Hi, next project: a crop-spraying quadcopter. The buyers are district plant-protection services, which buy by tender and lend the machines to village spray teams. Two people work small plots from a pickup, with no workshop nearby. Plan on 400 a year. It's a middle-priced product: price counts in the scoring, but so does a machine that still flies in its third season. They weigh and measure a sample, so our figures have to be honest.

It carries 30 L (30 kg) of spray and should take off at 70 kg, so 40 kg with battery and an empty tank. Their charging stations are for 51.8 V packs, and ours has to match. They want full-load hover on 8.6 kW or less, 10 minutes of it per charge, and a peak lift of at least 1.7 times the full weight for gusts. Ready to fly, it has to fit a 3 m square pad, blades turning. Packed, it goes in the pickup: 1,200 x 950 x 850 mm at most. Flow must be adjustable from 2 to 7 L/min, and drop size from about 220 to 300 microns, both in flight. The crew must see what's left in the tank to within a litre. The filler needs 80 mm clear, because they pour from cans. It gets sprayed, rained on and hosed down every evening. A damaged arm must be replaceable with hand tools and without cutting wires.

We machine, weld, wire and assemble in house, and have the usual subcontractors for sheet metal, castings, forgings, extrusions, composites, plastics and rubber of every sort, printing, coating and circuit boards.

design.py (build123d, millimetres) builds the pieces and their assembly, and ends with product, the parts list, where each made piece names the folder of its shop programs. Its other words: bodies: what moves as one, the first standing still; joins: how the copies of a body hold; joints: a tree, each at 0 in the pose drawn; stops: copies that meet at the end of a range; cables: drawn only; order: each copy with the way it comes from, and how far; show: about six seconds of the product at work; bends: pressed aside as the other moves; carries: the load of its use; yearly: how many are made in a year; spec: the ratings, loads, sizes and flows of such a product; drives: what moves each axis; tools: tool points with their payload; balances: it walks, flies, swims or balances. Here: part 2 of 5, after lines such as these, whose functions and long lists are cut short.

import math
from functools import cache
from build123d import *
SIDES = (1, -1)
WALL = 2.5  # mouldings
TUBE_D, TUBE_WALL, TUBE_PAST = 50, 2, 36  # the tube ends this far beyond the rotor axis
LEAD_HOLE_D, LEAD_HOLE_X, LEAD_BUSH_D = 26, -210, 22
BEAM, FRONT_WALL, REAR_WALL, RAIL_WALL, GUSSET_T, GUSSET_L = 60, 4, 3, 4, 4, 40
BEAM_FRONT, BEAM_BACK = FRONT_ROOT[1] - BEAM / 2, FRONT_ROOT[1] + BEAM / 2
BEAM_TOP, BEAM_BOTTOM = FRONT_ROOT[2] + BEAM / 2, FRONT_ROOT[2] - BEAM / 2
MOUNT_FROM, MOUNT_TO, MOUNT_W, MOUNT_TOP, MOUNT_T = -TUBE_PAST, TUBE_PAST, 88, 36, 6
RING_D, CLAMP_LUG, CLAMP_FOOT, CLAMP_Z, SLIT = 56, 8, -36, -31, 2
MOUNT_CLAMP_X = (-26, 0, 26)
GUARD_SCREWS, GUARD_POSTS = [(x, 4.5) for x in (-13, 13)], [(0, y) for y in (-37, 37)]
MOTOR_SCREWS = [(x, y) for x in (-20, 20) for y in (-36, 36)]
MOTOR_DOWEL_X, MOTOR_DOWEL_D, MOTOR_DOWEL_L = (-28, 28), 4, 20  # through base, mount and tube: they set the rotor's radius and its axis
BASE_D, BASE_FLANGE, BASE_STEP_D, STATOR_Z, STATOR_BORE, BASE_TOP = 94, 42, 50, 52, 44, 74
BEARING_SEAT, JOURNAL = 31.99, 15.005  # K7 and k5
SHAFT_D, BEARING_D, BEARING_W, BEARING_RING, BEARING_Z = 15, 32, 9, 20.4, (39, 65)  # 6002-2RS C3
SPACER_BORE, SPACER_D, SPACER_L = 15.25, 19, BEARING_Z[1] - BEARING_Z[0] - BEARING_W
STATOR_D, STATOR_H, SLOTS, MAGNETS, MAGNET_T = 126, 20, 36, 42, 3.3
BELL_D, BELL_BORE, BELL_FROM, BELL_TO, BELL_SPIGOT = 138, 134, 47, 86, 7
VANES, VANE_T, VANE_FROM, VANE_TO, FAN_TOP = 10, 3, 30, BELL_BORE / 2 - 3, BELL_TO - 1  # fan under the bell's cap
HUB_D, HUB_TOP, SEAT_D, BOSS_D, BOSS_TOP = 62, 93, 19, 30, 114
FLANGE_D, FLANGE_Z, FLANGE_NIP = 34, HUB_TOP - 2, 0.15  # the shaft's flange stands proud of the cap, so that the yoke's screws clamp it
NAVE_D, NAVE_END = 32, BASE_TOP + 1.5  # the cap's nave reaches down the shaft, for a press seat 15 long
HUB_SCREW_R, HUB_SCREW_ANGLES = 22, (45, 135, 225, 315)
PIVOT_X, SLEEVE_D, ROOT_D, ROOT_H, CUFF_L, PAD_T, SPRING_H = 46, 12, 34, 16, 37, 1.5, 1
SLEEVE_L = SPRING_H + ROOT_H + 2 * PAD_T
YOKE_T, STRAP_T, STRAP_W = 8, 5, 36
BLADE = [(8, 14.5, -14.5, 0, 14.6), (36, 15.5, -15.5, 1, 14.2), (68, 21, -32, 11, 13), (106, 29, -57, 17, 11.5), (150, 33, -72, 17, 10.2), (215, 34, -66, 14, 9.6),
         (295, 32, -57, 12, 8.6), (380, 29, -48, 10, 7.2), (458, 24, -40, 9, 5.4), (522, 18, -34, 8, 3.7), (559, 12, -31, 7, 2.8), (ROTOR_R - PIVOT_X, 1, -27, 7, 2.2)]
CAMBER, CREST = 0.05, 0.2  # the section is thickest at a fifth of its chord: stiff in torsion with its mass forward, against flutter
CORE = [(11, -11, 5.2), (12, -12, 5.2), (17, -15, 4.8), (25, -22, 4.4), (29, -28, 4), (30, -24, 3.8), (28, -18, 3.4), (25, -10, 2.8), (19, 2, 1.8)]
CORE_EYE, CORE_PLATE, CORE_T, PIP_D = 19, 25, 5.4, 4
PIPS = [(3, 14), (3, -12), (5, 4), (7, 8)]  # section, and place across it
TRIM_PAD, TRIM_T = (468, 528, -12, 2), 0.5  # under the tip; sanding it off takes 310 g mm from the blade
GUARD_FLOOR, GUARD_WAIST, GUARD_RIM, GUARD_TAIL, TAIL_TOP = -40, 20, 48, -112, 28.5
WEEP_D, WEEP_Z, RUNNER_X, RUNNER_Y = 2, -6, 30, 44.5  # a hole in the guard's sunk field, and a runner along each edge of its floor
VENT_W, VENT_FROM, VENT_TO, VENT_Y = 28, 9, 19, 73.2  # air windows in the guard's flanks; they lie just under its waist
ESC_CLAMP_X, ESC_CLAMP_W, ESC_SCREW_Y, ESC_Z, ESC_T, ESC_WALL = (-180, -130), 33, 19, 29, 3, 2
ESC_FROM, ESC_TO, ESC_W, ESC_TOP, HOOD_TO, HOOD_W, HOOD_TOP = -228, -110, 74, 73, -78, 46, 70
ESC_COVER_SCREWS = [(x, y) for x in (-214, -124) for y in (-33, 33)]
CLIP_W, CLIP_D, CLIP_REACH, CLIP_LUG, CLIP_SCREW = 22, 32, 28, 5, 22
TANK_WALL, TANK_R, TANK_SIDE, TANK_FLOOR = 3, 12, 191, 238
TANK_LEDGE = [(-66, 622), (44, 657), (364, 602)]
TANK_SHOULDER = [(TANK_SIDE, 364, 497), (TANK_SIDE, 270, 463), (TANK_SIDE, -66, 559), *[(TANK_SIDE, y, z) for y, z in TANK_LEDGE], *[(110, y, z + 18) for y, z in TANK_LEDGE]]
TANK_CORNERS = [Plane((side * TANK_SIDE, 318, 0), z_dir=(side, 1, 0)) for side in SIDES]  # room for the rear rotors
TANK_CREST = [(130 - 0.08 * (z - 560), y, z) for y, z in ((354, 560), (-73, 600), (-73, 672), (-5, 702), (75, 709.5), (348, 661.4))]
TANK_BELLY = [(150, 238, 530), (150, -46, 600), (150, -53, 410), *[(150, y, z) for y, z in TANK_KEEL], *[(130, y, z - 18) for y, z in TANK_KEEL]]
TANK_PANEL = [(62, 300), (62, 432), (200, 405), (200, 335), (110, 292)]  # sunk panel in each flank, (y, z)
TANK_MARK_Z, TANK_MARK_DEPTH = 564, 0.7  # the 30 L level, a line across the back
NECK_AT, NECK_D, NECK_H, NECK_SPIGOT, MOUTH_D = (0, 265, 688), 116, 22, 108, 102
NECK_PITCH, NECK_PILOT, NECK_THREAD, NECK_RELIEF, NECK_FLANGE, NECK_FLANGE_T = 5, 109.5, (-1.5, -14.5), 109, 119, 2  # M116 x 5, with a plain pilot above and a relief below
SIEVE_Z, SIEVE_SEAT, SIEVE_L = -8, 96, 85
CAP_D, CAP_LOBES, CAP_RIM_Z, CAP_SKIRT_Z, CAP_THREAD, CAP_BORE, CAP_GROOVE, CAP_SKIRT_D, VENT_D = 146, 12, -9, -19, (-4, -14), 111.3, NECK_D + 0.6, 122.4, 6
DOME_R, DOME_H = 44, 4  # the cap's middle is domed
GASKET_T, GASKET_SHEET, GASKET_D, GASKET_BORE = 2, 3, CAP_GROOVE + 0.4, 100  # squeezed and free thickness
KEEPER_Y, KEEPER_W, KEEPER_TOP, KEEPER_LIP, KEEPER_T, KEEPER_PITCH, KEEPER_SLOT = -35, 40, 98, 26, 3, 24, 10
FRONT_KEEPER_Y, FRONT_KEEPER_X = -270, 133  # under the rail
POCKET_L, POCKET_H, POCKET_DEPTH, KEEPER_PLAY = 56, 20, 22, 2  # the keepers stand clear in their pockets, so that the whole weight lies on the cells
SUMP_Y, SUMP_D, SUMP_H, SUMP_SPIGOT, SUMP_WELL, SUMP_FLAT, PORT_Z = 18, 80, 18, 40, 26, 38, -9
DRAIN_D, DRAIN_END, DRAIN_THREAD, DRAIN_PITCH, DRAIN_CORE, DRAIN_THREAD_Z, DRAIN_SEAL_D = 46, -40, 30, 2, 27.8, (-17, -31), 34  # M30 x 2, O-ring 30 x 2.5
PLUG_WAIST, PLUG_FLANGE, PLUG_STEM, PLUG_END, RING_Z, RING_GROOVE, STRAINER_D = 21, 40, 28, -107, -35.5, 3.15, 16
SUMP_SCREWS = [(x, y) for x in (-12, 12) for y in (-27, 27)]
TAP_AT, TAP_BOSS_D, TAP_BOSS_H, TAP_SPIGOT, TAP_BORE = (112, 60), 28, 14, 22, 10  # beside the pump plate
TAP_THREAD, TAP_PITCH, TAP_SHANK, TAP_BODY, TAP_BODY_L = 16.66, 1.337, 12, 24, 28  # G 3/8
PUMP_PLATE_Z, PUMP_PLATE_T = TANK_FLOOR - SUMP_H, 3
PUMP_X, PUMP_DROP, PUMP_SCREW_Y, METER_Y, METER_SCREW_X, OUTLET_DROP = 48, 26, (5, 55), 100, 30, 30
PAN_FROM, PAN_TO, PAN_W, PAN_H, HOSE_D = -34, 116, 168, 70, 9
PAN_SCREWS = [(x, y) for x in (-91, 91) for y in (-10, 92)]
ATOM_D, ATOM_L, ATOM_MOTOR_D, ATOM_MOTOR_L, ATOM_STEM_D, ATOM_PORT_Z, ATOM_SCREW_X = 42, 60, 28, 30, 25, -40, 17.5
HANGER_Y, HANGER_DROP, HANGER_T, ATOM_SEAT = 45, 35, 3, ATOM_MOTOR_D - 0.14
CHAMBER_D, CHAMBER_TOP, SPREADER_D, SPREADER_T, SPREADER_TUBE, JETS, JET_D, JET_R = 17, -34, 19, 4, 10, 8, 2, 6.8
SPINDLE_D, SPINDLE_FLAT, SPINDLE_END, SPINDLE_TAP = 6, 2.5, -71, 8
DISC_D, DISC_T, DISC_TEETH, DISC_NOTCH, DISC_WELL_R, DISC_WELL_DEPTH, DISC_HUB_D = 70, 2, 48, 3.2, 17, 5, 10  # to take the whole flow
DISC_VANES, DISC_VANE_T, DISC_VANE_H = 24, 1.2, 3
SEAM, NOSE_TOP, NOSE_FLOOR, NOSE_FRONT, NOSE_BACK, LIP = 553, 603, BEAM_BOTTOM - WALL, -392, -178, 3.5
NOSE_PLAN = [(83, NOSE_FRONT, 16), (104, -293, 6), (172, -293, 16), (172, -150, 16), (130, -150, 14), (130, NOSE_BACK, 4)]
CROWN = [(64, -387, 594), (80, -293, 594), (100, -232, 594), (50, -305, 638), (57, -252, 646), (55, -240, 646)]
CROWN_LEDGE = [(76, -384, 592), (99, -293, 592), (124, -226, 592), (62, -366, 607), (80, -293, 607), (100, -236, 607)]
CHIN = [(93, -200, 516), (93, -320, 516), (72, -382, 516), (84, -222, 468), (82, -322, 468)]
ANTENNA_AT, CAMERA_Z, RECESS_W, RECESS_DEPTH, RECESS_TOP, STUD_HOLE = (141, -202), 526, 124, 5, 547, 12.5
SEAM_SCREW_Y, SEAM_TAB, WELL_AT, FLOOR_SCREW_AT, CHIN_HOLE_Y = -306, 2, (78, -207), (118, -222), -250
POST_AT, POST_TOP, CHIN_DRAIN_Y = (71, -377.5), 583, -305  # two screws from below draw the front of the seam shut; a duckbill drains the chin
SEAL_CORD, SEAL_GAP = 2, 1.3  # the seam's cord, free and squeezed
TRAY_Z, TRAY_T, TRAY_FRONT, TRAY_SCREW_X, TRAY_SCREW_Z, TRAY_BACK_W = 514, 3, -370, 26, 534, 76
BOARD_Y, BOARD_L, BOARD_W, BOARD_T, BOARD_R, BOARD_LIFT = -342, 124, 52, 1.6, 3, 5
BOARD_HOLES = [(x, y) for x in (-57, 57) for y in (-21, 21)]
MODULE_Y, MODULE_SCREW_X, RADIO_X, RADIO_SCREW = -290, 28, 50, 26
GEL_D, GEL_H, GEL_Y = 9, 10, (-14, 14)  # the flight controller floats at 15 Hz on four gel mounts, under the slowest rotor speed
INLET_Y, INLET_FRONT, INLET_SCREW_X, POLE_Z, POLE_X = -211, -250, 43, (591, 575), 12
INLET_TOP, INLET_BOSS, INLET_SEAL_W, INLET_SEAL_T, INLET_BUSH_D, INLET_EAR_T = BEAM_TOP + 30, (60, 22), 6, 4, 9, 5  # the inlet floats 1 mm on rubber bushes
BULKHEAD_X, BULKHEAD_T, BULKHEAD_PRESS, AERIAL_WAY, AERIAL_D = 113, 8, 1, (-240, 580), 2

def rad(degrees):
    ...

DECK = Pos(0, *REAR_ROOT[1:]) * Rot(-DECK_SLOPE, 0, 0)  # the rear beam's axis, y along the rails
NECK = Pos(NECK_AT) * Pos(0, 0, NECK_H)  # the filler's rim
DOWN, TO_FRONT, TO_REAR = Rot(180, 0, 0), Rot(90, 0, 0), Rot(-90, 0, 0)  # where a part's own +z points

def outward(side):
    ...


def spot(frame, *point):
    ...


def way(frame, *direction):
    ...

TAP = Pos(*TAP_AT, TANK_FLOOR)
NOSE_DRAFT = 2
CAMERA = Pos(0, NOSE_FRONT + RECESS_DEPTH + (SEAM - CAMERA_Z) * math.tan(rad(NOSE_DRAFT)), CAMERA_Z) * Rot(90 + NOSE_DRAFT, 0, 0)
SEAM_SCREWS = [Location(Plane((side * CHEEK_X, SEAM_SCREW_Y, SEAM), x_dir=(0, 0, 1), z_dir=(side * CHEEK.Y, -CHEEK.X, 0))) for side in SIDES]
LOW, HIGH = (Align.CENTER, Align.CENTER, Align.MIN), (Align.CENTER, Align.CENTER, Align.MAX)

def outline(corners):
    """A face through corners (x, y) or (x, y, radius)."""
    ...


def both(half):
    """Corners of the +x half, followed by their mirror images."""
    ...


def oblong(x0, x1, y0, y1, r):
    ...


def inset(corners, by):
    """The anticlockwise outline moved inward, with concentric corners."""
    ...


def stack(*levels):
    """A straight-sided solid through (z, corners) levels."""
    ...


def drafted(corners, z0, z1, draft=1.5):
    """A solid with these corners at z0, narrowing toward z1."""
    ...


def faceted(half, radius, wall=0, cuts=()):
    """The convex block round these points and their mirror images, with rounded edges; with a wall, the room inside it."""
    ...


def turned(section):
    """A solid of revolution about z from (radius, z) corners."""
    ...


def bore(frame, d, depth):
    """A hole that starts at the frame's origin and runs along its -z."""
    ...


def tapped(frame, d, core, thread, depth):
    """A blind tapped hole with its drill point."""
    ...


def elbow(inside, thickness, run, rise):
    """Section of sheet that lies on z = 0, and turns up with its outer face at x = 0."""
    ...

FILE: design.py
# ================================================================ motor mount, guard and speed controller
def ring_profile(top):
    """A slit ring round the arm tube, under the given top."""
    with BuildSketch() as profile:
        Circle(RING_D / 2)
        add(outline(both(top)))
        add(outline(oblong(-CLAMP_LUG, CLAMP_LUG, CLAMP_FOOT, -20, 1)))
        Circle(TUBE_D / 2, mode=Mode.SUBTRACT)
        Rectangle(SLIT, -2 * CLAMP_FOOT, align=(Align.CENTER, Align.MAX), mode=Mode.SUBTRACT)
    return profile.sketch


def clamp_screw(x):
    return Pos(x, -CLAMP_LUG, CLAMP_Z) * TO_FRONT


def clamp_holes(x):
    return [bore(clamp_screw(x), 4.5, CLAMP_LUG), bore(clamp_screw(x), 4, 2 * CLAMP_LUG)]


def mount_profile():
    return ring_profile([(21, 12), (24, MOUNT_TOP - MOUNT_T, 3), (MOUNT_W / 2, MOUNT_TOP - MOUNT_T, 1), (MOUNT_W / 2, MOUNT_TOP, 1)])


def make_motor_mount():
    with BuildPart() as mount:
        extrude(Plane.YZ.offset(MOUNT_FROM) * mount_profile(), amount=MOUNT_TO - MOUNT_FROM)
        add([hole for x in MOUNT_CLAMP_X for hole in clamp_holes(x)], mode=Mode.SUBTRACT)
        add([bore(Pos(x, y, MOUNT_TOP), 5.5, MOUNT_T) for x, y in MOTOR_SCREWS], mode=Mode.SUBTRACT)
        add([bore(Pos(x, 0, MOUNT_TOP), MOTOR_DOWEL_D - 0.02, MOUNT_TOP - TUBE_D / 2 + 1) for x in MOTOR_DOWEL_X], mode=Mode.SUBTRACT)
        with Locations(Pos(MOUNT_FROM, 0, 0) * outward(-1)):
            Cone(TUBE_D / 2, TUBE_D / 2 + 0.5, 0.5, align=HIGH, mode=Mode.SUBTRACT)  # lead-in for the tube
        add([bore(Pos(x, y, CLAMP_FOOT) * DOWN, 3, 12.5) for x, y in GUARD_SCREWS] + [bore(Pos(x, y, MOUNT_TOP), 3, MOUNT_T) for x, y in GUARD_POSTS], mode=Mode.SUBTRACT)  # M3
    return mount.part


def esc_clamp_profile():
    return ring_profile([(25, 8), (25, ESC_Z, 1)])


def make_controller_clamp():
    with BuildPart() as clamp:
        extrude(Plane.YZ * esc_clamp_profile(), amount=ESC_CLAMP_W / 2, both=True)
        add(clamp_holes(0), mode=Mode.SUBTRACT)
        add([bore(Pos(0, side * ESC_SCREW_Y, ESC_Z), 4, 16) for side in SIDES], mode=Mode.SUBTRACT)
    return clamp.part


def octagon(x, y, flat_x, flat_y, r):
    return both([(flat_x, -y, r), (x, -flat_y, r), (x, flat_y, r), (flat_x, y, r)])


def guard_body(wall=0):
    """The bowl under the motor with its tail round the tube; with a wall, the room inside."""
    over = bool(wall)
    bowl = stack((GUARD_FLOOR + wall, inset(octagon(56, 48, 40, 28, 10), 0.6 * wall)), (GUARD_FLOOR + 8 + 0.3 * wall, inset(octagon(63, 55, 41, 29, 12), 1.05 * wall)),
                 (GUARD_WAIST, inset(octagon(77, 77, 33, 33, 30), wall)), (GUARD_RIM + over, inset(octagon(78.5, 78.5, 34, 34, 35), wall)))
    tail = stack((-32 + wall, inset(oblong(GUARD_TAIL + 2, -40, -17, 17, 4), 0.5 * wall)), (-14 + 0.4 * wall, inset(oblong(GUARD_TAIL + 1.5, -40, -33, 33, 4), wall)),
                 (TAIL_TOP + over, inset(oblong(GUARD_TAIL, -40, -36, 36, 4), wall)))
    return bowl.fuse(tail)


def guard_notches():
    """Room for the controller's plate, and for the tube."""
    plate = drafted(oblong(-140, -55, -ESC_W / 2 - 3, ESC_W / 2 + 3, 3), GUARD_RIM + 5, TAIL_TOP, 3)
    tube = Solid.extrude(Plane.YZ.offset(GUARD_TAIL - 5) * outline([(-25.3, -25.5, 24), (25.3, -25.5, 24), (27.5, 40), (-27.5, 40)]), (10, 0, 0))
    return [plate, tube]


def guard_label():
    """The sunk field on the bowl's outer face."""
    return stack((-24, oblong(65.3, 90, -24, 24, 1)), (8, oblong(72.9, 89, -23, 23, 1)))


def guard_vents(inside):
    """The windows in the bowl's flanks, from this distance outward."""
    return [Rot(0, 0, turn) * Pos(-VENT_W / 2, inside, VENT_FROM) * Solid.make_box(VENT_W, 15, VENT_TO - VENT_FROM) for turn in (0, 180)]


def guard_wells(wall=0):
    """Hollow posts that reach up to the mount's wings and keep the bowl clear of the bell."""
    top = MOUNT_TOP - MOUNT_T - WALL * (not wall)
    return [Pos(x, y, 0) * turned([(0, GUARD_FLOOR + wall / 2), (4.3 + wall, GUARD_FLOOR + wall / 2), (3.4 + wall, top), (0, top)]) for x, y in GUARD_POSTS]


WEEP = Pos(69.6, 0, WEEP_Z) * Rot(0, 104, 0)


def guard_moulding():
    with BuildPart() as guard:
        add(guard_body())
        add([drafted(oblong(-RUNNER_X, RUNNER_X, side * RUNNER_Y - 1.2, side * RUNNER_Y + 1.2, 1), GUARD_FLOOR + 1, GUARD_FLOOR - 3, 3) for side in SIDES])
        add([drafted(oblong(x - 1.8, x + 1.8, y - 7, y + 7, 1.5), GUARD_FLOOR + 1, GUARD_FLOOR - 5, 5) for x in (-36, 46) for y in (-24, 24)])  # skids
        add(guard_body(WALL), mode=Mode.SUBTRACT)
        add(guard_notches(), mode=Mode.SUBTRACT)
        with Locations([(x, y, GUARD_FLOOR + 1) for x, y in GUARD_SCREWS]):
            Cone(4.4, 4, CLAMP_FOOT - GUARD_FLOOR - 1, align=LOW)
            Cylinder(1.7, 20, mode=Mode.SUBTRACT)
        add([guard_label(), *guard_vents(VENT_Y - 6)], mode=Mode.SUBTRACT)
        add(guard_wells(2))
        add(guard_wells() + [bore(Pos(x, y, MOUNT_TOP), 3.4, 10) for x, y in GUARD_POSTS], mode=Mode.SUBTRACT)
        with BuildSketch(Plane.XY.offset(GUARD_FLOOR)):
            with Locations([(x, y) for x in (-24, -14, 14, 24, 34) for y in (-25, 25)]):
                SlotOverall(24, 5, rotation=90)  # cooling air and rain leave here
        extrude(amount=WALL, mode=Mode.SUBTRACT)
    return guard.part


def make_motor_guard():
    with BuildPart() as guard:
        add(guard_moulding())
        add(bore(WEEP, WEEP_D, 2 * WALL), mode=Mode.SUBTRACT)
    return guard.part


def esc_plan(wall=0):
    return inset([(ESC_FROM, -ESC_W / 2, 6), (ESC_TO, -ESC_W / 2, 6), (ESC_TO, -HOOD_W / 2, 2), (HOOD_TO, -HOOD_W / 2, 5), (HOOD_TO, HOOD_W / 2, 5),
                  (ESC_TO, HOOD_W / 2, 2), (ESC_TO, ESC_W / 2, 6), (ESC_FROM, ESC_W / 2, 6)], wall)


def make_controller_plate():
    """Carries the speed controller and spreads its heat to the cover."""
    with BuildPart() as plate:
        with BuildSketch():
            add(outline(esc_plan()))
            with Locations((LEAD_HOLE_X, 0)):
                Circle(LEAD_BUSH_D / 2, mode=Mode.SUBTRACT)
            with Locations([(x, side * ESC_SCREW_Y) for x in ESC_CLAMP_X for side in SIDES]):
                Circle(2.25, mode=Mode.SUBTRACT)
            with Locations(ESC_COVER_SCREWS):
                Circle(1.5, mode=Mode.SUBTRACT)  # M3
        extrude(amount=ESC_T)
    return plate.part


def esc_body(wall=0):
    floor, box = ESC_Z + ESC_T - bool(wall), oblong(ESC_FROM, ESC_TO, -ESC_W / 2, ESC_W / 2, 6)
    main = stack((floor, inset(box, wall)), (ESC_TOP - 8 - 0.4 * wall, inset(box, 1 + wall)), (ESC_TOP - wall, inset(oblong(ESC_FROM + 5, ESC_TO - 5, -28, 28, 5), 0.5 * wall)))
    neck = drafted(inset(oblong(ESC_TO - 10, HOOD_TO - 8, -18, 18, 4), wall), floor, 54 - wall)
    hood = drafted(inset(oblong(ESC_TO + 7, HOOD_TO, -HOOD_W / 2, HOOD_W / 2, 5), wall), floor, HOOD_TOP - wall, 3)
    flutes = [drafted(inset(oblong(x - 4, x + 4, y - 4 - 8 * (y < 0), y + 4 + 8 * (y > 0), 3.5), -wall), floor - 1 if wall else floor + ESC_WALL, ESC_TOP + 3, -1) for x, y in ESC_COVER_SCREWS]
    return main.fuse(neck, hood).cut(*flutes)


def make_controller_cover():
    """The controller's heat sink in the downwash; its bare rim is bedded on the plate with heat-conducting paste."""
    with BuildPart() as cover:
        add(esc_body())
        add([drafted(oblong(x - 1.5, x + 1.5, -26, 26, 1.2), ESC_TOP - 1, ESC_TOP + 2, 5) for first in (-214, -150) for x in range(first, first + 31, 6)])  # ribs
        add(drafted(oblong(-178, -156, -20, 20, 3), ESC_TOP - 1, ESC_TOP + 1, 10))
        add(esc_body(ESC_WALL), mode=Mode.SUBTRACT)
        add([bore(Pos(x, y, ESC_Z + ESC_T + ESC_WALL), 3.4, ESC_WALL) for x, y in ESC_COVER_SCREWS], mode=Mode.SUBTRACT)
        add(drafted(oblong(HOOD_TO - 5, HOOD_TO + 3, -12, 12, 1), ESC_Z, 46, 3), mode=Mode.SUBTRACT)  # way out for the phase leads
        add(drafted(oblong(ESC_FROM - 3, ESC_FROM + 5, -14, 14, 1), ESC_Z, ESC_Z + ESC_T + 6, 5), mode=Mode.SUBTRACT)  # drain
    return cover.part


# ================================================================ motor: outrunner, direct drive
BASE = [(BEARING_D / 2 + 0.5, MOUNT_TOP), (BASE_D / 2 - 0.5, MOUNT_TOP), (BASE_D / 2, MOUNT_TOP + 0.5), (BASE_D / 2, BASE_FLANGE - 0.5), (BASE_D / 2 - 0.5, BASE_FLANGE),
        (BASE_STEP_D / 2, BASE_FLANGE), (BASE_STEP_D / 2, STATOR_Z), (STATOR_BORE / 2, STATOR_Z), (STATOR_BORE / 2, BASE_TOP - 0.8), (STATOR_BORE / 2 - 0.8, BASE_TOP),
        (BEARING_D / 2 + 0.5, BASE_TOP), (BEARING_SEAT / 2, BASE_TOP - 0.5), (BEARING_SEAT / 2, BEARING_Z[1]), (14, BEARING_Z[1]), (14, BEARING_Z[0] + BEARING_W),
        (BEARING_SEAT / 2, BEARING_Z[0] + BEARING_W), (BEARING_SEAT / 2, MOUNT_TOP + 0.5)]
GROOVE_Z, GROOVE_W, GROOVE_D, SHAFT_END = BEARING_Z[0] - 1.1, 1.1, 14.3, MOUNT_TOP + 0.4  # DIN 471 15 x 1
SHAFT = [(0, SHAFT_END), (SHAFT_D / 2 - 0.3, SHAFT_END), (JOURNAL / 2, SHAFT_END + 0.3), (JOURNAL / 2, GROOVE_Z), (GROOVE_D / 2, GROOVE_Z), (GROOVE_D / 2, BEARING_Z[0]),
         (JOURNAL / 2, BEARING_Z[0]), (JOURNAL / 2, BASE_TOP), (SEAT_D / 2 - 0.3, BASE_TOP), (SEAT_D / 2 + 0.02, BASE_TOP + 1), (SEAT_D / 2 + 0.02, FLANGE_Z), (FLANGE_D / 2, FLANGE_Z),
         (FLANGE_D / 2, HUB_TOP), (BOSS_D / 2, HUB_TOP), (BOSS_D / 2, BOSS_TOP - 1.5), (BOSS_D / 2 - 1.5, BOSS_TOP), (10, BOSS_TOP), (10, BOSS_TOP - 10), (0, BOSS_TOP - 16)]
BELL_CAP = [(SEAT_D / 2, NAVE_END), (NAVE_D / 2 - 0.5, NAVE_END), (NAVE_D / 2, NAVE_END + 0.5), (NAVE_D / 2, BELL_TO - BELL_SPIGOT), (BELL_BORE / 2 - 0.3, BELL_TO - BELL_SPIGOT),
            (BELL_BORE / 2 - 0.04, BELL_TO - BELL_SPIGOT + 1), (BELL_BORE / 2 - 0.04, BELL_TO), (BELL_D / 2, BELL_TO), (BELL_D / 2, BELL_TO + 1), (BELL_D / 2 - 1, BELL_TO + 2),
            (HUB_D / 2 + 3, BELL_TO + 2), (HUB_D / 2, HUB_TOP - FLANGE_NIP), (FLANGE_D / 2 + 0.2, HUB_TOP - FLANGE_NIP), (FLANGE_D / 2 + 0.2, FLANGE_Z),
            (SEAT_D / 2 + 0.5, FLANGE_Z), (SEAT_D / 2, FLANGE_Z - 0.5)]
HUB_SCREWS = [(HUB_SCREW_R * math.cos(rad(a)), HUB_SCREW_R * math.sin(rad(a))) for a in HUB_SCREW_ANGLES]


def make_motor_base():
    with BuildPart() as base:
        with BuildSketch(Plane.XZ):
            add(outline(BASE))
        revolve(axis=Axis.Z)
        add([bore(Pos(x, y, BASE_FLANGE), 5, BASE_FLANGE - MOUNT_TOP) for x, y in MOTOR_SCREWS], mode=Mode.SUBTRACT)
        add([bore(Pos(x, 0, BASE_FLANGE), MOTOR_DOWEL_D + 0.03, BASE_FLANGE - MOUNT_TOP) for x in MOTOR_DOWEL_X], mode=Mode.SUBTRACT)
    return base.part


def make_bearing_spacer():
    """Lies between the inner rings, so that pressing the shaft in puts no load on the balls."""
    return make_ring(SPACER_BORE, SPACER_D, SPACER_L)


def make_motor_shaft():
    with BuildPart() as shaft:
        with BuildSketch(Plane.XZ):
            add(outline(SHAFT))
        revolve(axis=Axis.Z)
    return shaft.part


def fan_passage():
    """The room between two vanes."""
    with BuildSketch() as passage:
        add(outline([(0, 0), *[(BELL_D * math.cos(math.pi / VANES), side * BELL_D * math.sin(math.pi / VANES)) for side in (-1, 1)]]).moved(Pos(VANE_T / 2 / math.sin(math.pi / VANES), 0)))
        Circle(VANE_TO, mode=Mode.INTERSECT)
        fillet(passage.vertices().group_by(Axis.X)[-1], 4.5)
    return passage.sketch


def make_bell_cap():
    """Its vanes draw air up through the stator's hub and drive it down through the winding. The outer wall of each passage is a seat for balancing putty."""
    with BuildPart() as cap:
        with BuildSketch(Plane.XZ):
            add(outline(BELL_CAP))
        revolve(axis=Axis.Z)
        with BuildSketch(Plane.XY.offset(FAN_TOP)):
            Circle(VANE_FROM)
            with PolarLocations(0, VANES):
                add(fan_passage())
            Circle(NAVE_D / 2, mode=Mode.SUBTRACT)
        extrude(amount=-BELL_SPIGOT, mode=Mode.SUBTRACT)
        add([bore(Pos(x, y, HUB_TOP), 5, 10) for x, y in HUB_SCREWS], mode=Mode.SUBTRACT)
    return cap.part


def make_rotor_ring():
    """Steel back iron for the magnets."""
    with BuildPart() as ring:
        with BuildSketch(Plane.XY.offset(BELL_FROM)):
            Circle(BELL_D / 2)
            Circle(BELL_BORE / 2, mode=Mode.SUBTRACT)
        extrude(amount=BELL_TO - BELL_FROM)
    return ring.part


def make_stator():
    with BuildPart() as stator:
        with BuildSketch(Plane.XY.offset(STATOR_Z)):
            Circle(STATOR_D / 2)
            Circle(STATOR_BORE / 2 + 0.02, mode=Mode.SUBTRACT)
            with PolarLocations(STATOR_D / 2 - 8, SLOTS, 180 / SLOTS):
                Rectangle(20, 1.6, mode=Mode.SUBTRACT)
            with PolarLocations(32.5, 8):
                Circle(7.5, mode=Mode.SUBTRACT)
        extrude(amount=STATOR_H)
        with BuildSketch(Plane.XY.offset(STATOR_Z - 5)):
            with PolarLocations(STATOR_D / 2 - 10, SLOTS):
                Rectangle(15, 6)  # coils
        extrude(amount=STATOR_H + 10)
    return stator.part


def make_magnet_ring():
    with BuildPart() as magnets:
        with BuildSketch(Plane.XY.offset(STATOR_Z)):
            Circle(BELL_BORE / 2 - 0.02)
            Circle(BELL_BORE / 2 - MAGNET_T, mode=Mode.SUBTRACT)
            with PolarLocations(BELL_BORE / 2 - MAGNET_T, MAGNETS):
                Rectangle(3.6, 1.5, mode=Mode.SUBTRACT)
        extrude(amount=STATOR_H)
    return magnets.part


# ================================================================ rotor
def make_blade_yoke():
    with BuildPart() as yoke:
        with BuildSketch() as plan:
            SlotCenterToCenter(2 * PIVOT_X, STRAP_W)
            Circle(HUB_D / 2)
            fillet([v for v in plan.vertices() if 10 < abs(v.X) < 30], 12)
            Circle(BOSS_D / 2 + 0.15, mode=Mode.SUBTRACT)
        extrude(amount=YOKE_T)
        with Locations((-PIVOT_X, 0, YOKE_T), (PIVOT_X, 0, YOKE_T)):
            Hole(4)  # M8
        with Locations([(x, y, YOKE_T) for x, y in HUB_SCREWS]):
            CounterSinkHole(2.75, 5.6, counter_sink_angle=90)
    return yoke.part


STRAP_FIELD, STRAP_RECESS, STRAP_DRAIN = oblong(-31, 31, -12, 12, 5), 1.2, 3


def make_blade_strap():
    with BuildPart() as strap:
        with BuildSketch():
            SlotCenterToCenter(2 * PIVOT_X, STRAP_W)
            with Locations((-PIVOT_X, 0), (PIVOT_X, 0)):
                Circle(4.1, mode=Mode.SUBTRACT)
            Circle(STRAP_DRAIN / 2, mode=Mode.SUBTRACT)
        extrude(amount=STRAP_T)
        extrude(Pos(0, 0, STRAP_T) * outline(STRAP_FIELD), amount=-STRAP_RECESS, mode=Mode.SUBTRACT)
    return strap.part


def make_blade_sleeve():
    with BuildPart() as sleeve:
        Cylinder(SLEEVE_D / 2 - 0.1, SLEEVE_L)
        chamfer(sleeve.edges().filter_by(GeomType.CIRCLE), 0.3)
        Hole(4.1)
    return sleeve.part


def mean_line(row, y):
    """Height of a blade section's camber line."""
    x, lead, trail, pitch, thick = row
    t = (y - trail) / (lead - trail)
    return y * math.tan(rad(pitch)) + 4 * CAMBER * (lead - trail) * (t * (1 - t) - 0.2) * min(pitch / 7, 1)


def blade_section(row, core=None):
    """The section's outline, or that of the core inside it."""
    x, lead, trail, pitch, thick = row
    lead, trail, thick = core or (lead, trail, thick)
    blend = 0 if core else min(pitch / 11, 1)  # from the oval shank to the aerofoil
    faces = []
    for up in SIDES:
        points = []
        for t in (0, 0.04, 0.15, 0.35, 0.6, 0.82, 0.95, 1):  # from the leading edge
            y, foil, oval = lead + (trail - lead) * t, math.sqrt(t / CREST) * ((1 - t) / (1 - CREST)) ** 2, 2 * math.sqrt(t * (1 - t))
            land = 1.6 - 0.6 * t
            points.append(Vector(x, y, mean_line(row, y) + up * (land + (thick - land) * (blend * foil + (1 - blend) * oval)) / 2))
        faces.append(points)
    upper, lower = faces
    steps = [0, 0.08, 0.2, 0.38, 0.6, 0.8, 0.93, 1]
    return Wire([Edge.make_spline(upper, parameters=steps), Edge.make_line(upper[-1], lower[-1]), Edge.make_spline(lower, parameters=steps), Edge.make_line(lower[0], upper[0])])


def cuff(d, length, high, rim):
    """A round-ended bar from the pivot outward, drafted both ways."""
    with BuildSketch(mode=Mode.PRIVATE) as plan:
        Circle(d / 2)
        Rectangle(length, d, align=(Align.MIN, Align.CENTER))
    bar = extrude(plan.sketch, amount=high / 2, both=True, taper=2, mode=Mode.PRIVATE).solid()
    return bar.fillet(rim, [edge for side in (0, -1) for edge in bar.edges().group_by(Axis.Z)[side] if edge.center().X < length - 1])


@cache
def blade_body():
    with BuildPart() as body:
        foil = Solid.make_loft([blade_section(row) for row in BLADE])
        add(foil)
        add(Pos(0, 0, -TRIM_T) * foil & Solid.extrude(Pos(0, 0, -ROOT_H) * outline(oblong(*TRIM_PAD, 6)), (0, 0, 2 * ROOT_H)))
        add(cuff(ROOT_D, CUFF_L, ROOT_H, 3.5))
        Cylinder(SLEEVE_D / 2, 2 * ROOT_H, mode=Mode.SUBTRACT)
    return body.part


@cache
def blade_core_room():
    """The eye and the pips stand on the faces of the second mould."""
    with BuildPart() as room:
        add(Solid.make_loft([blade_section(row, core) for row, core in zip(BLADE, CORE)], ruled=True))
        add(cuff(CORE_PLATE, CUFF_L - 4, CORE_T, 1.5))
        add(turned([(0, -ROOT_H), (CORE_EYE / 2 - 0.5, -ROOT_H), (CORE_EYE / 2, 0), (CORE_EYE / 2 - 0.5, ROOT_H), (0, ROOT_H)]))
        with Locations([(BLADE[k][0], y, mean_line(BLADE[k], y)) for k, y in PIPS]):
            Cylinder(PIP_D / 2, ROOT_H)
    return room.part


def make_ccw_blade_core():
    with BuildPart() as core:
        add(blade_core_room())
        add(blade_body(), mode=Mode.INTERSECT)
    return core.part


def make_cw_blade_core():
    with BuildPart() as core:
        add(mirror(make_ccw_blade_core(), Plane.XZ, mode=Mode.PRIVATE))
    return core.part


def make_ccw_blade():
    """Solid and free of voids, since it is fused over a first shot of the same nylon."""
    with BuildPart() as blade:
        add(blade_body())
        add(blade_core_room(), mode=Mode.SUBTRACT)
    return blade.part


def make_cw_blade():
    with BuildPart() as blade:
        add(mirror(make_ccw_blade(), Plane.XZ, mode=Mode.PRIVATE))
    return blade.part


# ================================================================ tank and spray system
def keeper_pockets(side):
    """The mouth of each pocket; z points out of the tank."""
    flank, middle = Location(Plane((0, 0, 0), x_dir=(0, 1, 0), z_dir=(side, 0, 0))), POCKET_H / 2 - KEEPER_PLAY - 1
    return [DECK * Pos(side * x, y, z + middle) * flank for x, y, z in ((TANK_SIDE, KEEPER_Y, KEEPER_TOP), (TANK_BELLY[0][0], FRONT_KEEPER_Y, BEAM / 2 - KEEPER_T))]


def tank_body(wall=0):
    """The tank's outside; with a wall, its inside."""
    with BuildPart() as body:
        add(faceted(TANK_SHOULDER, TANK_R, wall, TANK_CORNERS))
        for block in (TANK_BELLY, TANK_CREST):
            add(faceted(block, TANK_R, wall))
            fillet(body.edges(Select.NEW), 3 + wall)
        add(Pos(NECK_AT) * turned([(0, -30), (82 - 1.1 * wall, -30), (67 - 0.6 * wall, -wall, 6 - wall), (0, -wall)]))  # level seat for the neck
        for side in SIDES:
            for pocket in keeper_pockets(side):
                notch = drafted(inset(oblong(-POCKET_L / 2, POCKET_L / 2, -POCKET_H / 2, POCKET_H / 2, 6), -wall), 1, -POCKET_DEPTH - wall, 3)
                add(pocket * notch.fillet(2 + wall, notch.edges().group_by(Axis.Z)[0]), mode=Mode.SUBTRACT)
                fillet(body.edges(Select.NEW), 5 - wall)
            panel = Pos(side * TANK_BELLY[0][0], 0, 0) * Location(Plane.YZ)
            corners = [(*p, 16) for p in reversed(TANK_PANEL)]
            add(panel * stack((side * (2 - wall), inset(corners, -2 - 0.4 * wall)), (-side * (3 + wall), inset(corners, 3 + 0.6 * wall - wall))), mode=Mode.SUBTRACT)
        back = Plane.YZ * Pos(TANK_LEDGE[-1][0] - wall, TANK_MARK_Z)
        extrude(back * outline([(-TANK_MARK_DEPTH, 0), (TANK_MARK_DEPTH, -4), (TANK_MARK_DEPTH, 4)]), amount=TANK_SIDE, both=True, mode=Mode.SUBTRACT)
    return body.part


def make_tank():
    """Filled to the 30 L line for flight; the load cells weigh it, and the controller refuses to start if it is overfilled."""
    with BuildPart() as tank:
        add(tank_body())
        add(tank_body(TANK_WALL), mode=Mode.SUBTRACT)
        add([bore(NECK, NECK_SPIGOT + 0.2, NECK_H + 8), bore(Pos(0, SUMP_Y, TANK_FLOOR) * DOWN, SUMP_SPIGOT, 10), bore(TAP * DOWN, TAP_SPIGOT, 10)], mode=Mode.SUBTRACT)
    return tank.part


NECK_SLANT, NECK_FOOT = (NECK_D - NECK_PILOT) / 2 * math.tan(rad(30)), NECK_FLANGE_T - NECK_H
FILLER = [(MOUTH_D / 2, 0), (NECK_PILOT / 2 - 0.5, 0), (NECK_PILOT / 2, -0.5), (NECK_PILOT / 2, NECK_THREAD[0]), (NECK_D / 2, NECK_THREAD[0] - NECK_SLANT), (NECK_D / 2, NECK_THREAD[1]),
          (NECK_RELIEF / 2, NECK_THREAD[1]), (NECK_RELIEF / 2, NECK_FOOT), (NECK_FLANGE / 2, NECK_FOOT), (NECK_FLANGE / 2, -NECK_H), (NECK_SPIGOT / 2, -NECK_H),
          (NECK_SPIGOT / 2, 0.5 - NECK_H - TANK_WALL), (NECK_SPIGOT / 2 - 0.5, -NECK_H - TANK_WALL), (SIEVE_SEAT / 2, -NECK_H - TANK_WALL), (SIEVE_SEAT / 2, SIEVE_Z), (MOUTH_D / 2, SIEVE_Z)]


def make_filler_neck():
    """Spin-welded into the tank's top; threaded M116 x 5 outside, with a ledge for the sieve inside."""
    with BuildPart() as neck:
        with BuildSketch(Plane.XZ):
            add(outline(FILLER))
        revolve(axis=Axis.Z)
    return neck.part


def cap_rim(by=0):
    lobes = []
    for k in range(2 * CAP_LOBES):
        r = CAP_D / 2 + 3 if k % 2 else CAP_D / 2 - 4
        lobes.append((r * math.cos(k * math.pi / CAP_LOBES), r * math.sin(k * math.pi / CAP_LOBES), 14))
    return inset(lobes, by)

def cap_lugs(wall=0):
    return [Rot(0, 0, turn) * drafted(inset(oblong(58.4, 69, -11, 11, 3.5), wall), GASKET_T + 2 - 1.5 * wall, GASKET_T + 7 - wall, 6) for turn in range(15, 360, 90)]


def cap_dome(wall=0):
    foot = GASKET_T + WALL - wall
    return turned([(0, foot - 1), (DOME_R, foot - 1), (DOME_R, foot), (DOME_R / 2, foot + DOME_H, 150), (0, foot + DOME_H)])


def filler_cap_moulding():
    with BuildPart() as cap:
        add(drafted(cap_rim(), CAP_RIM_Z, GASKET_T + WALL, 3))
        add(drafted(cap_rim(WALL), CAP_RIM_Z - 1, GASKET_T, 3), mode=Mode.SUBTRACT)
        add([*cap_lugs(), cap_dome()])
        add([*cap_lugs(WALL), cap_dome(WALL)], mode=Mode.SUBTRACT)
        add(turned([(NECK_D / 2 + 0.3, CAP_SKIRT_Z), (CAP_SKIRT_D / 2 - 0.1, CAP_SKIRT_Z), (CAP_SKIRT_D / 2 + 0.1, GASKET_T + 0.5), (CAP_BORE / 2 - 0.2, GASKET_T + 0.5),
                    (CAP_BORE / 2 - 0.05, CAP_THREAD[1]), (NECK_D / 2 + 0.25, CAP_THREAD[1])]))  # skirt; its plain mouth centres the cap before the thread bites
        add(turned([(44.5, GASKET_T + 2), (46.5, GASKET_T + 2), (46.3, GASKET_T + 4), (44.7, GASKET_T + 4)]))
        Cylinder(VENT_D / 2, 30, mode=Mode.SUBTRACT)  # for the breather
    return cap.part


def make_filler_cap():
    with BuildPart() as cap:
        add(filler_cap_moulding())
        add(bore(Pos(0, 0, GASKET_T), CAP_GROOVE, GASKET_T - CAP_THREAD[0]), mode=Mode.SUBTRACT)  # the thread runs out into the gasket's groove
        add(bore(Pos(0, 0, CAP_THREAD[0]), NECK_D, NECK_H), mode=Mode.SUBTRACT)  # M116 x 5, two turns
    return cap.part


def make_cap_gasket():
    """Closed-cell foam, which a hand squeezes by a third."""
    with BuildPart() as gasket:
        with BuildSketch():
            Circle(GASKET_D / 2)
            Circle(GASKET_BORE / 2, mode=Mode.SUBTRACT)
        extrude(amount=GASKET_SHEET)
    return gasket.part


SUMP = [(DRAIN_SEAL_D / 2 + 0.6, DRAIN_END), (DRAIN_D / 2 - 0.5, DRAIN_END), (DRAIN_D / 2, DRAIN_END + 0.5), (DRAIN_D / 2, -SUMP_H), (SUMP_D / 2 - 1, -SUMP_H), (SUMP_D / 2, -SUMP_H + 1),
        (SUMP_D / 2, 0), (SUMP_SPIGOT / 2 - 0.1, 0), (SUMP_SPIGOT / 2 - 0.1, TANK_WALL - 0.5), (SUMP_SPIGOT / 2 - 0.6, TANK_WALL), (SUMP_WELL / 2, TANK_WALL),
        (SUMP_WELL / 2, DRAIN_THREAD_Z[0] + 5), (DRAIN_CORE / 2, DRAIN_THREAD_Z[0] + 4), (DRAIN_CORE / 2, DRAIN_THREAD_Z[1]), (DRAIN_SEAL_D / 2, DRAIN_THREAD_Z[1]), (DRAIN_SEAL_D / 2, DRAIN_END + 1.6)]
SUMP_PORTS = [Pos(side * SUMP_FLAT, 0, PORT_Z) * outward(side) for side in SIDES]
SUMP_INSERTS = [Pos(x, y, -SUMP_H) * DOWN for x, y in SUMP_SCREWS]


def make_sump():
    """Hot-plate welded into the tank's floor: a drain for the strainer's plug, two outlets, and inserts for the pump plate."""
    with BuildPart() as sump:
        with BuildSketch(Plane.XZ):
            add(outline(SUMP))
        revolve(axis=Axis.Z)
        Box(2 * SUMP_FLAT, 2 * SUMP_D, 2 * SUMP_D, mode=Mode.INTERSECT)
        add(bore(Pos(0, 0, DRAIN_THREAD_Z[0]), DRAIN_THREAD, DRAIN_THREAD_Z[0] - DRAIN_THREAD_Z[1]), mode=Mode.SUBTRACT)  # M30 x 2
        add([bore(port, 10, SUMP_FLAT - 10) for port in SUMP_PORTS], mode=Mode.SUBTRACT)  # M10
        add([place * turned([(0, 0), (2.5, 0), (2.5, -11), (0, -12.5)]) for place in SUMP_INSERTS], mode=Mode.SUBTRACT)
    return sump.part


def make_drain_boss():
    """Hot-plate welded into the tank's floor for the tap, and flush inside."""
    with BuildPart() as boss:
        add(turned([(TAP_BORE / 2, -TAP_BOSS_H), (TAP_BOSS_D / 2, -TAP_BOSS_H), (TAP_BOSS_D / 2, 0), (TAP_SPIGOT / 2 - 0.1, 0), (TAP_SPIGOT / 2 - 0.1, TANK_WALL), (TAP_BORE / 2, TANK_WALL)]))
        add(bore(Pos(0, 0, -TAP_BOSS_H) * DOWN, TAP_THREAD, TAP_SHANK), mode=Mode.SUBTRACT)  # G 3/8
    return boss.part


def make_drain_tap():
    """Drawn shut, with its lever across the flow."""
    with BuildPart() as tap:
        Box(TAP_BODY, TAP_BODY, TAP_BODY_L, align=LOW)
        fillet(tap.edges().filter_by(Axis.Z), 2)
        Cylinder(TAP_THREAD / 2, TAP_SHANK, align=HIGH)
        add(Pos(0, 0, TAP_BODY_L) * barb(12, 22))
        add(Pos(TAP_BODY / 2 - 1, 0, TAP_BODY_L / 2) * outward(1) * Solid.make_cylinder(4, 8))
        with Locations((TAP_BODY / 2 + 6, -12, TAP_BODY_L / 2)):
            Box(3, 44, 10, align=(Align.MIN, Align.CENTER, Align.CENTER))  # lever
        with Locations((0, 0, 6)):
            Cylinder(4.8, TAP_SHANK + 6, align=HIGH, mode=Mode.SUBTRACT)
        with Locations((0, 0, TAP_BODY_L - 8)):
            Cylinder(4.8, 30, align=LOW, mode=Mode.SUBTRACT)
    return tap.part


PLUG_LAND, PLUG_SEAL, PLUG_GROOVE = SUMP_WELL / 2 - 0.1, DRAIN_SEAL_D / 2 - 0.08, DRAIN_SEAL_D / 2 - 2
PLUG_WAIST_Z, PLUG_THREAD_Z, PLUG_COLLAR_Z = (PORT_Z + 6, PORT_Z - 6), (DRAIN_THREAD_Z[0] - 1.5, DRAIN_THREAD_Z[1] + 3.5), DRAIN_THREAD_Z[1] - 0.5
DRAIN_PLUG = [(STRAINER_D / 2, TANK_WALL), (PLUG_LAND - 0.6, TANK_WALL), (PLUG_LAND, TANK_WALL - 0.6), (PLUG_LAND, PLUG_WAIST_Z[0]), (PLUG_WAIST / 2, PLUG_WAIST_Z[0]),
              (PLUG_WAIST / 2, PLUG_WAIST_Z[1]), (PLUG_LAND, PLUG_WAIST_Z[1]), (PLUG_LAND, PLUG_THREAD_Z[0] + 0.5), (DRAIN_THREAD / 2, PLUG_THREAD_Z[0] - 1.6), (DRAIN_THREAD / 2, PLUG_THREAD_Z[1]),
              (DRAIN_THREAD / 2 - 1.5, PLUG_THREAD_Z[1]), (DRAIN_THREAD / 2 - 1.5, PLUG_COLLAR_Z), (PLUG_SEAL, PLUG_COLLAR_Z), (PLUG_SEAL, RING_Z + RING_GROOVE / 2),
              (PLUG_GROOVE, RING_Z + RING_GROOVE / 2), (PLUG_GROOVE, RING_Z - RING_GROOVE / 2), (PLUG_SEAL, RING_Z - RING_GROOVE / 2), (PLUG_SEAL, DRAIN_END), (PLUG_FLANGE / 2, DRAIN_END),
              (PLUG_FLANGE / 2, DRAIN_END - 4), (PLUG_STEM / 2, DRAIN_END - 8), (PLUG_STEM / 2, PLUG_END + 1), (PLUG_STEM / 2 - 1, PLUG_END), (10, PLUG_END), (10, DRAIN_END - 12),
              (0, DRAIN_END - 12), (0, PLUG_WAIST_Z[1]), (STRAINER_D / 2, PLUG_WAIST_Z[1])]


def make_drain_plug():
    """Carries the strainer, and unscrews by its knurled stem from under the pump cover, once the tap has emptied the tank."""
    with BuildPart() as plug:
        with BuildSketch(Plane.XZ):
            add(outline(DRAIN_PLUG))
        revolve(axis=Axis.Z)
        with Locations(Pos(0, 0, PORT_Z) * outward(1)):
            Cylinder(4, SUMP_WELL, mode=Mode.SUBTRACT)
    return plug.part


PUMP_SCREWS = [(side * PUMP_X, y) for side in SIDES for y in PUMP_SCREW_Y] + [(side * METER_SCREW_X, METER_Y) for side in SIDES]


def make_pump_plate():
    with BuildPart() as plate:
        with BuildSketch():
            add(outline(oblong(-98, 98, PAN_FROM - 6, PAN_TO, 14)))
            with Locations([(x, SUMP_Y + y) for x, y in SUMP_SCREWS]):
                Circle(2.25, mode=Mode.SUBTRACT)
            with Locations((0, SUMP_Y)):
                Circle(DRAIN_D / 2 + 0.3, mode=Mode.SUBTRACT)
            with Locations(PUMP_SCREWS):
                Circle(2.25, mode=Mode.SUBTRACT)
            with Locations(PAN_SCREWS):
                Circle(1.5, mode=Mode.SUBTRACT)  # M3
        extrude(amount=PUMP_PLATE_T)
    return plate.part


def pan_body(wall=0):
    plan = oblong(-PAN_W / 2, PAN_W / 2, PAN_FROM, PAN_TO, 18)
    return stack((-PAN_H + wall, inset(plan, 8 + 0.4 * wall)), (-PAN_H + 6 + 0.4 * wall, inset(plan, 2.2 + wall)), (bool(wall), inset(plan, wall)))


def make_pump_cover():
    with BuildPart() as pan:
        add(pan_body())
        add([drafted(oblong(x - 11 if x > 0 else x - 6, x + 6 if x > 0 else x + 11, y - 7, y + 7, 4), 0, -3) for x, y in PAN_SCREWS])
        add(pan_body(2), mode=Mode.SUBTRACT)
        for y, depth in ((PAN_FROM, PUMP_DROP + 9), (PAN_TO, PUMP_DROP + OUTLET_DROP + 7)):  # ways for hoses and leads
            add(drafted(oblong(-61, 61, y - 9, y + 9, 2), 1, -depth, 3), mode=Mode.SUBTRACT)
        with Locations(PAN_SCREWS):
            Cylinder(1.7, 10, mode=Mode.SUBTRACT)
        with Locations((0, SUMP_Y, -PAN_H)):
            Cylinder(PLUG_FLANGE / 2 + 2, 6, mode=Mode.SUBTRACT)  # way out for the drain plug
    return pan.part


SPREADER_Z, DISC_END = SPREADER_T - ATOM_L, SPINDLE_END - DISC_T
ATOMISER = [(SPREADER_D / 2 + 0.3, -ATOM_L), (ATOM_STEM_D / 2, -ATOM_L), (ATOM_STEM_D / 2, -54), (ATOM_D / 2, -47), (ATOM_D / 2, -1), (ATOM_D / 2 - 1, 0), (ATOM_SEAT / 2 + 0.3, 0),
            (ATOM_SEAT / 2, -0.3), (ATOM_SEAT / 2, -ATOM_MOTOR_L), (SPREADER_TUBE / 2, -ATOM_MOTOR_L), (SPREADER_TUBE / 2, CHAMBER_TOP), (CHAMBER_D / 2, CHAMBER_TOP),
            (CHAMBER_D / 2, SPREADER_Z), (SPREADER_D / 2, SPREADER_Z), (SPREADER_D / 2, 0.3 - ATOM_L)]
ATOM_PORT, ATOM_THREAD_L = Pos(0, -ATOM_D / 2, ATOM_PORT_Z) * TO_FRONT, 11.3
SPREADER_TOP, SPREADER_BORE = -ATOM_MOTOR_L - 0.3, SPINDLE_D + 0.5
SPREADER = [(SPREADER_BORE / 2, SPREADER_TOP), (SPREADER_TUBE / 2 - 0.3, SPREADER_TOP), (SPREADER_TUBE / 2 + 0.04, SPREADER_TOP - 0.6), (SPREADER_TUBE / 2 + 0.04, SPREADER_Z),
            (SPREADER_D / 2 - 0.3, SPREADER_Z), (SPREADER_D / 2 + 0.04, SPREADER_Z - 0.6), (SPREADER_D / 2 + 0.04, -ATOM_L), (SPREADER_BORE / 2, -ATOM_L)]
JET_PLACES = [Rot(0, 0, 360 * (k + 0.5) / JETS) * Pos(JET_R, 0, -ATOM_L) * DOWN for k in range(JETS)]
DISC_FLOOR, DISC_HUB_TOP = -ATOM_L - DISC_WELL_DEPTH, -ATOM_L - 2
DISC_UNDERSIDE = [(0, DISC_END), (DISC_HUB_D / 2, DISC_END), (DISC_HUB_D / 2 + 0.2, DISC_FLOOR - DISC_T, 0.8), (DISC_WELL_R - 6.4, DISC_FLOOR - DISC_T, 3), (DISC_WELL_R + 0.6, -ATOM_L - DISC_T)]
DISC = [*DISC_UNDERSIDE, (DISC_D / 2, -ATOM_L - DISC_T), (DISC_D / 2, -ATOM_L), (DISC_WELL_R, -ATOM_L), (DISC_WELL_R - 7, DISC_FLOOR, 1), (DISC_HUB_D / 2, DISC_FLOOR, 0.8),
        (DISC_HUB_D / 2 - 0.1, DISC_HUB_TOP), (0, DISC_HUB_TOP)]


def make_atomiser_body():
    """Liquid enters at the side into a ring chamber under the motor."""
    with BuildPart() as body:
        with BuildSketch(Plane.XZ):
            add(outline(ATOMISER))
        revolve(axis=Axis.Z)
        add([bore(ATOM_PORT, 8, ATOM_THREAD_L), bore(ATOM_PORT, 7, ATOM_D / 2 - 5)], mode=Mode.SUBTRACT)  # M8 x 1
        add([tapped(Pos(side * ATOM_SCREW_X, 0, 0), 3, 2.5, 9, 11) for side in SIDES], mode=Mode.SUBTRACT)
    return body.part


def make_atomiser_spreader():
    """Its tube keeps the spindle dry, and its ring of jets feeds the disc's well evenly all round."""
    with BuildPart() as spreader:
        with BuildSketch(Plane.XZ):
            add(outline(SPREADER))
        revolve(axis=Axis.Z)
        add([bore(place, JET_D, SPREADER_T) for place in JET_PLACES], mode=Mode.SUBTRACT)
    return spreader.part


def spindle_section(play=0):
    with BuildSketch() as section:
        Circle(SPINDLE_D / 2 + play)
        with Locations((0, SPINDLE_FLAT + play)):
            Rectangle(SPINDLE_D, 2, align=(Align.CENTER, Align.MIN), mode=Mode.SUBTRACT)
    return section.sketch


def make_atomiser_disc():
    """The vanes bring the liquid up to the rim's speed, and the teeth part it into threads."""
    with BuildPart() as disc:
        with BuildSketch(Plane.XZ):
            add(outline(DISC))
        revolve(axis=Axis.Z)
        with BuildSketch(Plane.XY.offset(-ATOM_L)):
            with PolarLocations(DISC_D / 2, DISC_TEETH, 180 / DISC_TEETH):
                Circle(DISC_NOTCH / 2)
        extrude(amount=-DISC_T, mode=Mode.SUBTRACT)
        with BuildSketch(Plane.XY.offset(-ATOM_L)):
            with PolarLocations((DISC_WELL_R + DISC_D / 2 - 1.5) / 2, DISC_VANES):
                SlotOverall(DISC_D / 2 - DISC_WELL_R - 2.5, DISC_VANE_T)
        extrude(amount=DISC_VANE_H)
        extrude(Pos(0, 0, DISC_HUB_TOP) * spindle_section(0.1), amount=SPINDLE_END - DISC_HUB_TOP, taper=0.6, mode=Mode.SUBTRACT)  # the screw draws the disc home on the shaft's end
        add(bore(Pos(0, 0, SPINDLE_END), 3.4, DISC_T), mode=Mode.SUBTRACT)
    return disc.part


HANGER_FACE, HANGER_TAB, HANGER_RISE, HANGER_LEAD_Y = -HANGER_Y - CLIP_LUG - HANGER_T, CLIP_W, HANGER_DROP - CLIP_D / 2 - 0.5, 8
HANGER_SCREW = Pos(0, HANGER_FACE, HANGER_DROP - CLIP_SCREW) * TO_FRONT


def make_atomiser_hanger():
    """Closes the motor's sleeve, takes its heat, and holds the disc behind the legs on a bar clip."""
    with BuildPart() as hanger:
        with BuildSketch():
            Circle(ATOM_D / 2 + 2)
            add(outline(oblong(-HANGER_TAB / 2, HANGER_TAB / 2, HANGER_FACE + 2 * HANGER_T, 0, 0)))
            with Locations((-ATOM_SCREW_X, 0), (ATOM_SCREW_X, 0)):
                Circle(1.7, mode=Mode.SUBTRACT)
            with Locations((0, HANGER_LEAD_Y)):
                Circle(3, mode=Mode.SUBTRACT)  # the motor's lead
        extrude(amount=HANGER_T)
        extrude(Pos(0, HANGER_FACE, 0) * (Plane.YZ * outline(elbow(HANGER_T, HANGER_T, 3 * HANGER_T, HANGER_RISE))), amount=HANGER_TAB / 2, both=True)
        add(bore(HANGER_SCREW, 4.5, HANGER_T), mode=Mode.SUBTRACT)
    return hanger.part


# ================================================================ nose
def nose_top_body(wall=0):
    plan, lean = both(NOSE_PLAN), math.tan(rad(NOSE_DRAFT))
    low, high = SEAM - bool(wall), NOSE_TOP - 5 - 0.4 * wall
    with BuildPart() as body:
        add(stack((low, inset(plan, wall + (low - SEAM) * lean)), (high, inset(plan, wall + (high - SEAM) * lean)), (NOSE_TOP - wall, inset(plan, 6.5 + 0.4 * wall))))
        add(faceted(CROWN_LEDGE, 5, wall))
        add(faceted(CROWN, 5, wall))
    return body.part


def nose_wells():
    return [Pos(side * WELL_AT[0], WELL_AT[1], 0) * turned([(0, BEAM_TOP + WALL), (5, BEAM_TOP + WALL), (6, NOSE_TOP + 1), (0, NOSE_TOP + 1)]) for side in SIDES]


def seam_tabs():
    """Round bosses of the upper shell; their lower halves lap over the lower shell, so that each screw passes through both."""
    boss, lower_shell = turned([(0, -1), (8.5, -1), (8, SEAM_TAB), (0, SEAM_TAB)]), Pos(-10, -10, -1.95) * Solid.make_box(10, 20, 2)
    return [place * (boss - lower_shell) for place in SEAM_SCREWS]


def seam_holes():
    return [place * Pos(0, 0, SEAM_TAB) for place in SEAM_SCREWS]


POSTS = [Pos(side * POST_AT[0], POST_AT[1], POST_TOP) for side in SIDES]


def nose_posts(wall=0):
    """Wells that rise from the lower shell's floor to the upper shell's inserts; with a wall, their outside."""
    floor, top = NOSE_FLOOR - POST_TOP + wall / 2, -WALL * (not wall)
    return [place * turned([(0, floor), (4.8 + wall, floor), (3.4 + wall, top), (0, top)]) for place in POSTS]


def inlet_boss():
    length, width = INLET_BOSS
    return oblong(-length / 2, length / 2, INLET_Y - width / 2, INLET_Y + width / 2, 3)


def nose_top_moulding():
    with BuildPart() as shell:
        add(nose_top_body())
        add(seam_tabs())
        add(nose_top_body(WALL), mode=Mode.SUBTRACT)
        add(drafted(inset(both(NOSE_PLAN), WALL / 2 - 0.1), SEAM - 1, SEAM + LIP + SEAL_GAP), mode=Mode.SUBTRACT)  # rebate for the lip and its seal
        roof = NOSE_TOP - WALL - POST_TOP
        add([place * turned([(2, 0), (4, 0), (4.2, roof + 1), (0, roof + 1), (0, roof), (1.8, roof), (2, 7)]) for place in POSTS])  # bosses for the inserts
        for side in SIDES:
            add(Pos(side * WELL_AT[0], WELL_AT[1], 0) * turned([(0, BEAM_TOP), (7.2, BEAM_TOP), (8.2, NOSE_TOP - 1), (0, NOSE_TOP - 1)]))
            add(drafted(oblong(side * 175 - 22, side * 175 + 22, -277, -176, 3), SEAM - 2, BEAM_TOP + 13, 3), mode=Mode.SUBTRACT)  # way out for the hinge
        add(nose_wells(), mode=Mode.SUBTRACT)
        add([bore(Pos(side * WELL_AT[0], WELL_AT[1], NOSE_TOP), 4.5, 40) for side in SIDES], mode=Mode.SUBTRACT)
        add([bore(Pos(side * ANTENNA_AT[0], ANTENNA_AT[1], NOSE_TOP), STUD_HOLE, 5) for side in SIDES], mode=Mode.SUBTRACT)
        add(drafted(inset(inlet_boss(), -1.5), NOSE_TOP - 4, NOSE_TOP + 1, 3), mode=Mode.SUBTRACT)  # window for the battery inlet
    return shell.part


def make_nose_top():
    with BuildPart() as shell:
        add(nose_top_moulding())
        add([bore(place, 3.2, SEAM_TAB + WALL) for place in seam_holes()], mode=Mode.SUBTRACT)
    return shell.part


def nose_bottom_body(wall=0):
    plan, lean = both([*NOSE_PLAN[:3], (NOSE_PLAN[3][0], NOSE_BACK, 16)]), math.tan(rad(NOSE_DRAFT))
    low, high = NOSE_FLOOR + 3.5 + 0.4 * wall, SEAM + 5 * bool(wall)
    with BuildPart() as body:
        add(stack((NOSE_FLOOR + wall, inset(plan, 5 + 0.4 * wall)), (low, inset(plan, wall + (SEAM - low) * lean)), (high, inset(plan, wall + (SEAM - high) * lean))))
        add(faceted(CHIN, 5, wall))
        recess = inset(oblong(-RECESS_W / 2, RECESS_W / 2, NOSE_FRONT - 20, NOSE_FRONT + RECESS_DEPTH + (SEAM - RECESS_TOP - wall) * lean, 3), -wall)
        add(drafted(recess, RECESS_TOP + wall, NOSE_FLOOR - 2, -NOSE_DRAFT), mode=Mode.SUBTRACT)
    return body.part


def nose_corners():
    """Where hinge, rail and leg leave the lower shell."""
    return [drafted([(side * x, y, 3) for x, y in [(139, -160), (139, -252), (158, -279), (200, -279), (200, -160)][::side]], SEAM + 10, NOSE_FLOOR - 2, 1.5) for side in SIDES]


def nose_bottom_moulding():
    with BuildPart() as shell:
        add(nose_bottom_body())
        add(drafted(inset(both([*NOSE_PLAN[:3], (NOSE_PLAN[3][0], NOSE_BACK, 16)]), WALL / 2 + 0.05), SEAM - 1, SEAM + LIP))  # lip
        add(nose_bottom_body(WALL), mode=Mode.SUBTRACT)
        add(nose_corners(), mode=Mode.SUBTRACT)
        with Locations([(side * 135, NOSE_BACK, SEAM) for side in SIDES]):
            Box(22, 10, 5, align=LOW, mode=Mode.SUBTRACT)
        add([bore(Pos(side * FLOOR_SCREW_AT[0], FLOOR_SCREW_AT[1], BEAM_BOTTOM + 1), 4.5, 5) for side in SIDES], mode=Mode.SUBTRACT)
        add(nose_posts(2))
        add(nose_posts() + [bore(place, 3.4, WALL) for place in POSTS], mode=Mode.SUBTRACT)
        add([bore(Pos(0, y, CHIN[-1][2] + 5), d, 10) for y, d in ((CHIN_HOLE_Y, 20), (CHIN_DRAIN_Y, VENT_D))], mode=Mode.SUBTRACT)
    return shell.part


def make_nose_bottom():
    with BuildPart() as shell:
        add(nose_bottom_moulding())
        add([bore(CAMERA, STUD_HOLE, 4), *[bore(place, 3.2, SEAM_TAB + WALL + 1) for place in seam_holes()]], mode=Mode.SUBTRACT)
    return shell.part


def inlet_gasket_outline():
    return inset(inlet_boss(), -INLET_SEAL_W)


def make_inlet_gasket():
    """Foam, squeezed between the inlet and the nose's roof"""
    with BuildPart() as gasket:
        with BuildSketch():
            add(outline(inlet_gasket_outline()))
            add(outline(inlet_boss()), mode=Mode.SUBTRACT)
        extrude(amount=INLET_SEAL_T)
    return gasket.part


def bulkhead_outline():
    """Corners as (y, z)."""
    skin, lean = WALL - BULKHEAD_PRESS, (NOSE_TOP - 5 - SEAM) * math.tan(rad(NOSE_DRAFT))
    front, back, top, floor = NOSE_PLAN[1][1] + skin, NOSE_BACK - skin, NOSE_TOP - skin, NOSE_FLOOR + skin
    return [(front, SEAM), (front + lean, floor + 3), (front + lean + 3, floor), (BEAM_FRONT, floor), (BEAM_FRONT, BEAM_TOP), (back - 0.5, BEAM_TOP), (back - lean, top - 4.3),
            (back - lean - 4.3, top), (front + lean + 4.3, top), (front + lean, top - 4.3)]


def make_bulkhead():
    """Foam wall round the front beam that shuts the avionics bay off from the hinge's opening; it is pierced for the antenna's lead"""
    with BuildPart() as wall:
        with BuildSketch():
            add(outline(bulkhead_outline()))
            with Locations(AERIAL_WAY):
                Circle(AERIAL_D / 2, mode=Mode.SUBTRACT)
        extrude(amount=BULKHEAD_T)
    return wall.part


SEAM_PAD = 1.5
EAR_GAP, EAR_W = WALL + SEAM_PAD + 0.2, 16  # the tray's ears stand this far inside the nose's flanks
GEL_MOUNTS = [(side * MODULE_SCREW_X, MODULE_Y + y) for side in SIDES for y in GEL_Y]
TRAY_HOLES = [(x, BOARD_Y + y) for x, y in BOARD_HOLES] + GEL_MOUNTS + [(side * RADIO_X, MODULE_Y + y) for side in SIDES for y in (-RADIO_SCREW, RADIO_SCREW)]


def tray_ears():
    """Each ear's frame: x runs inward from its outer face, z up from the tray's underside."""
    return [Location(Plane(spot(place, TRAY_Z - SEAM, 0, -EAR_GAP), x_dir=way(place, 0, 0, -1), z_dir=(0, 0, 1))) for place in SEAM_SCREWS]
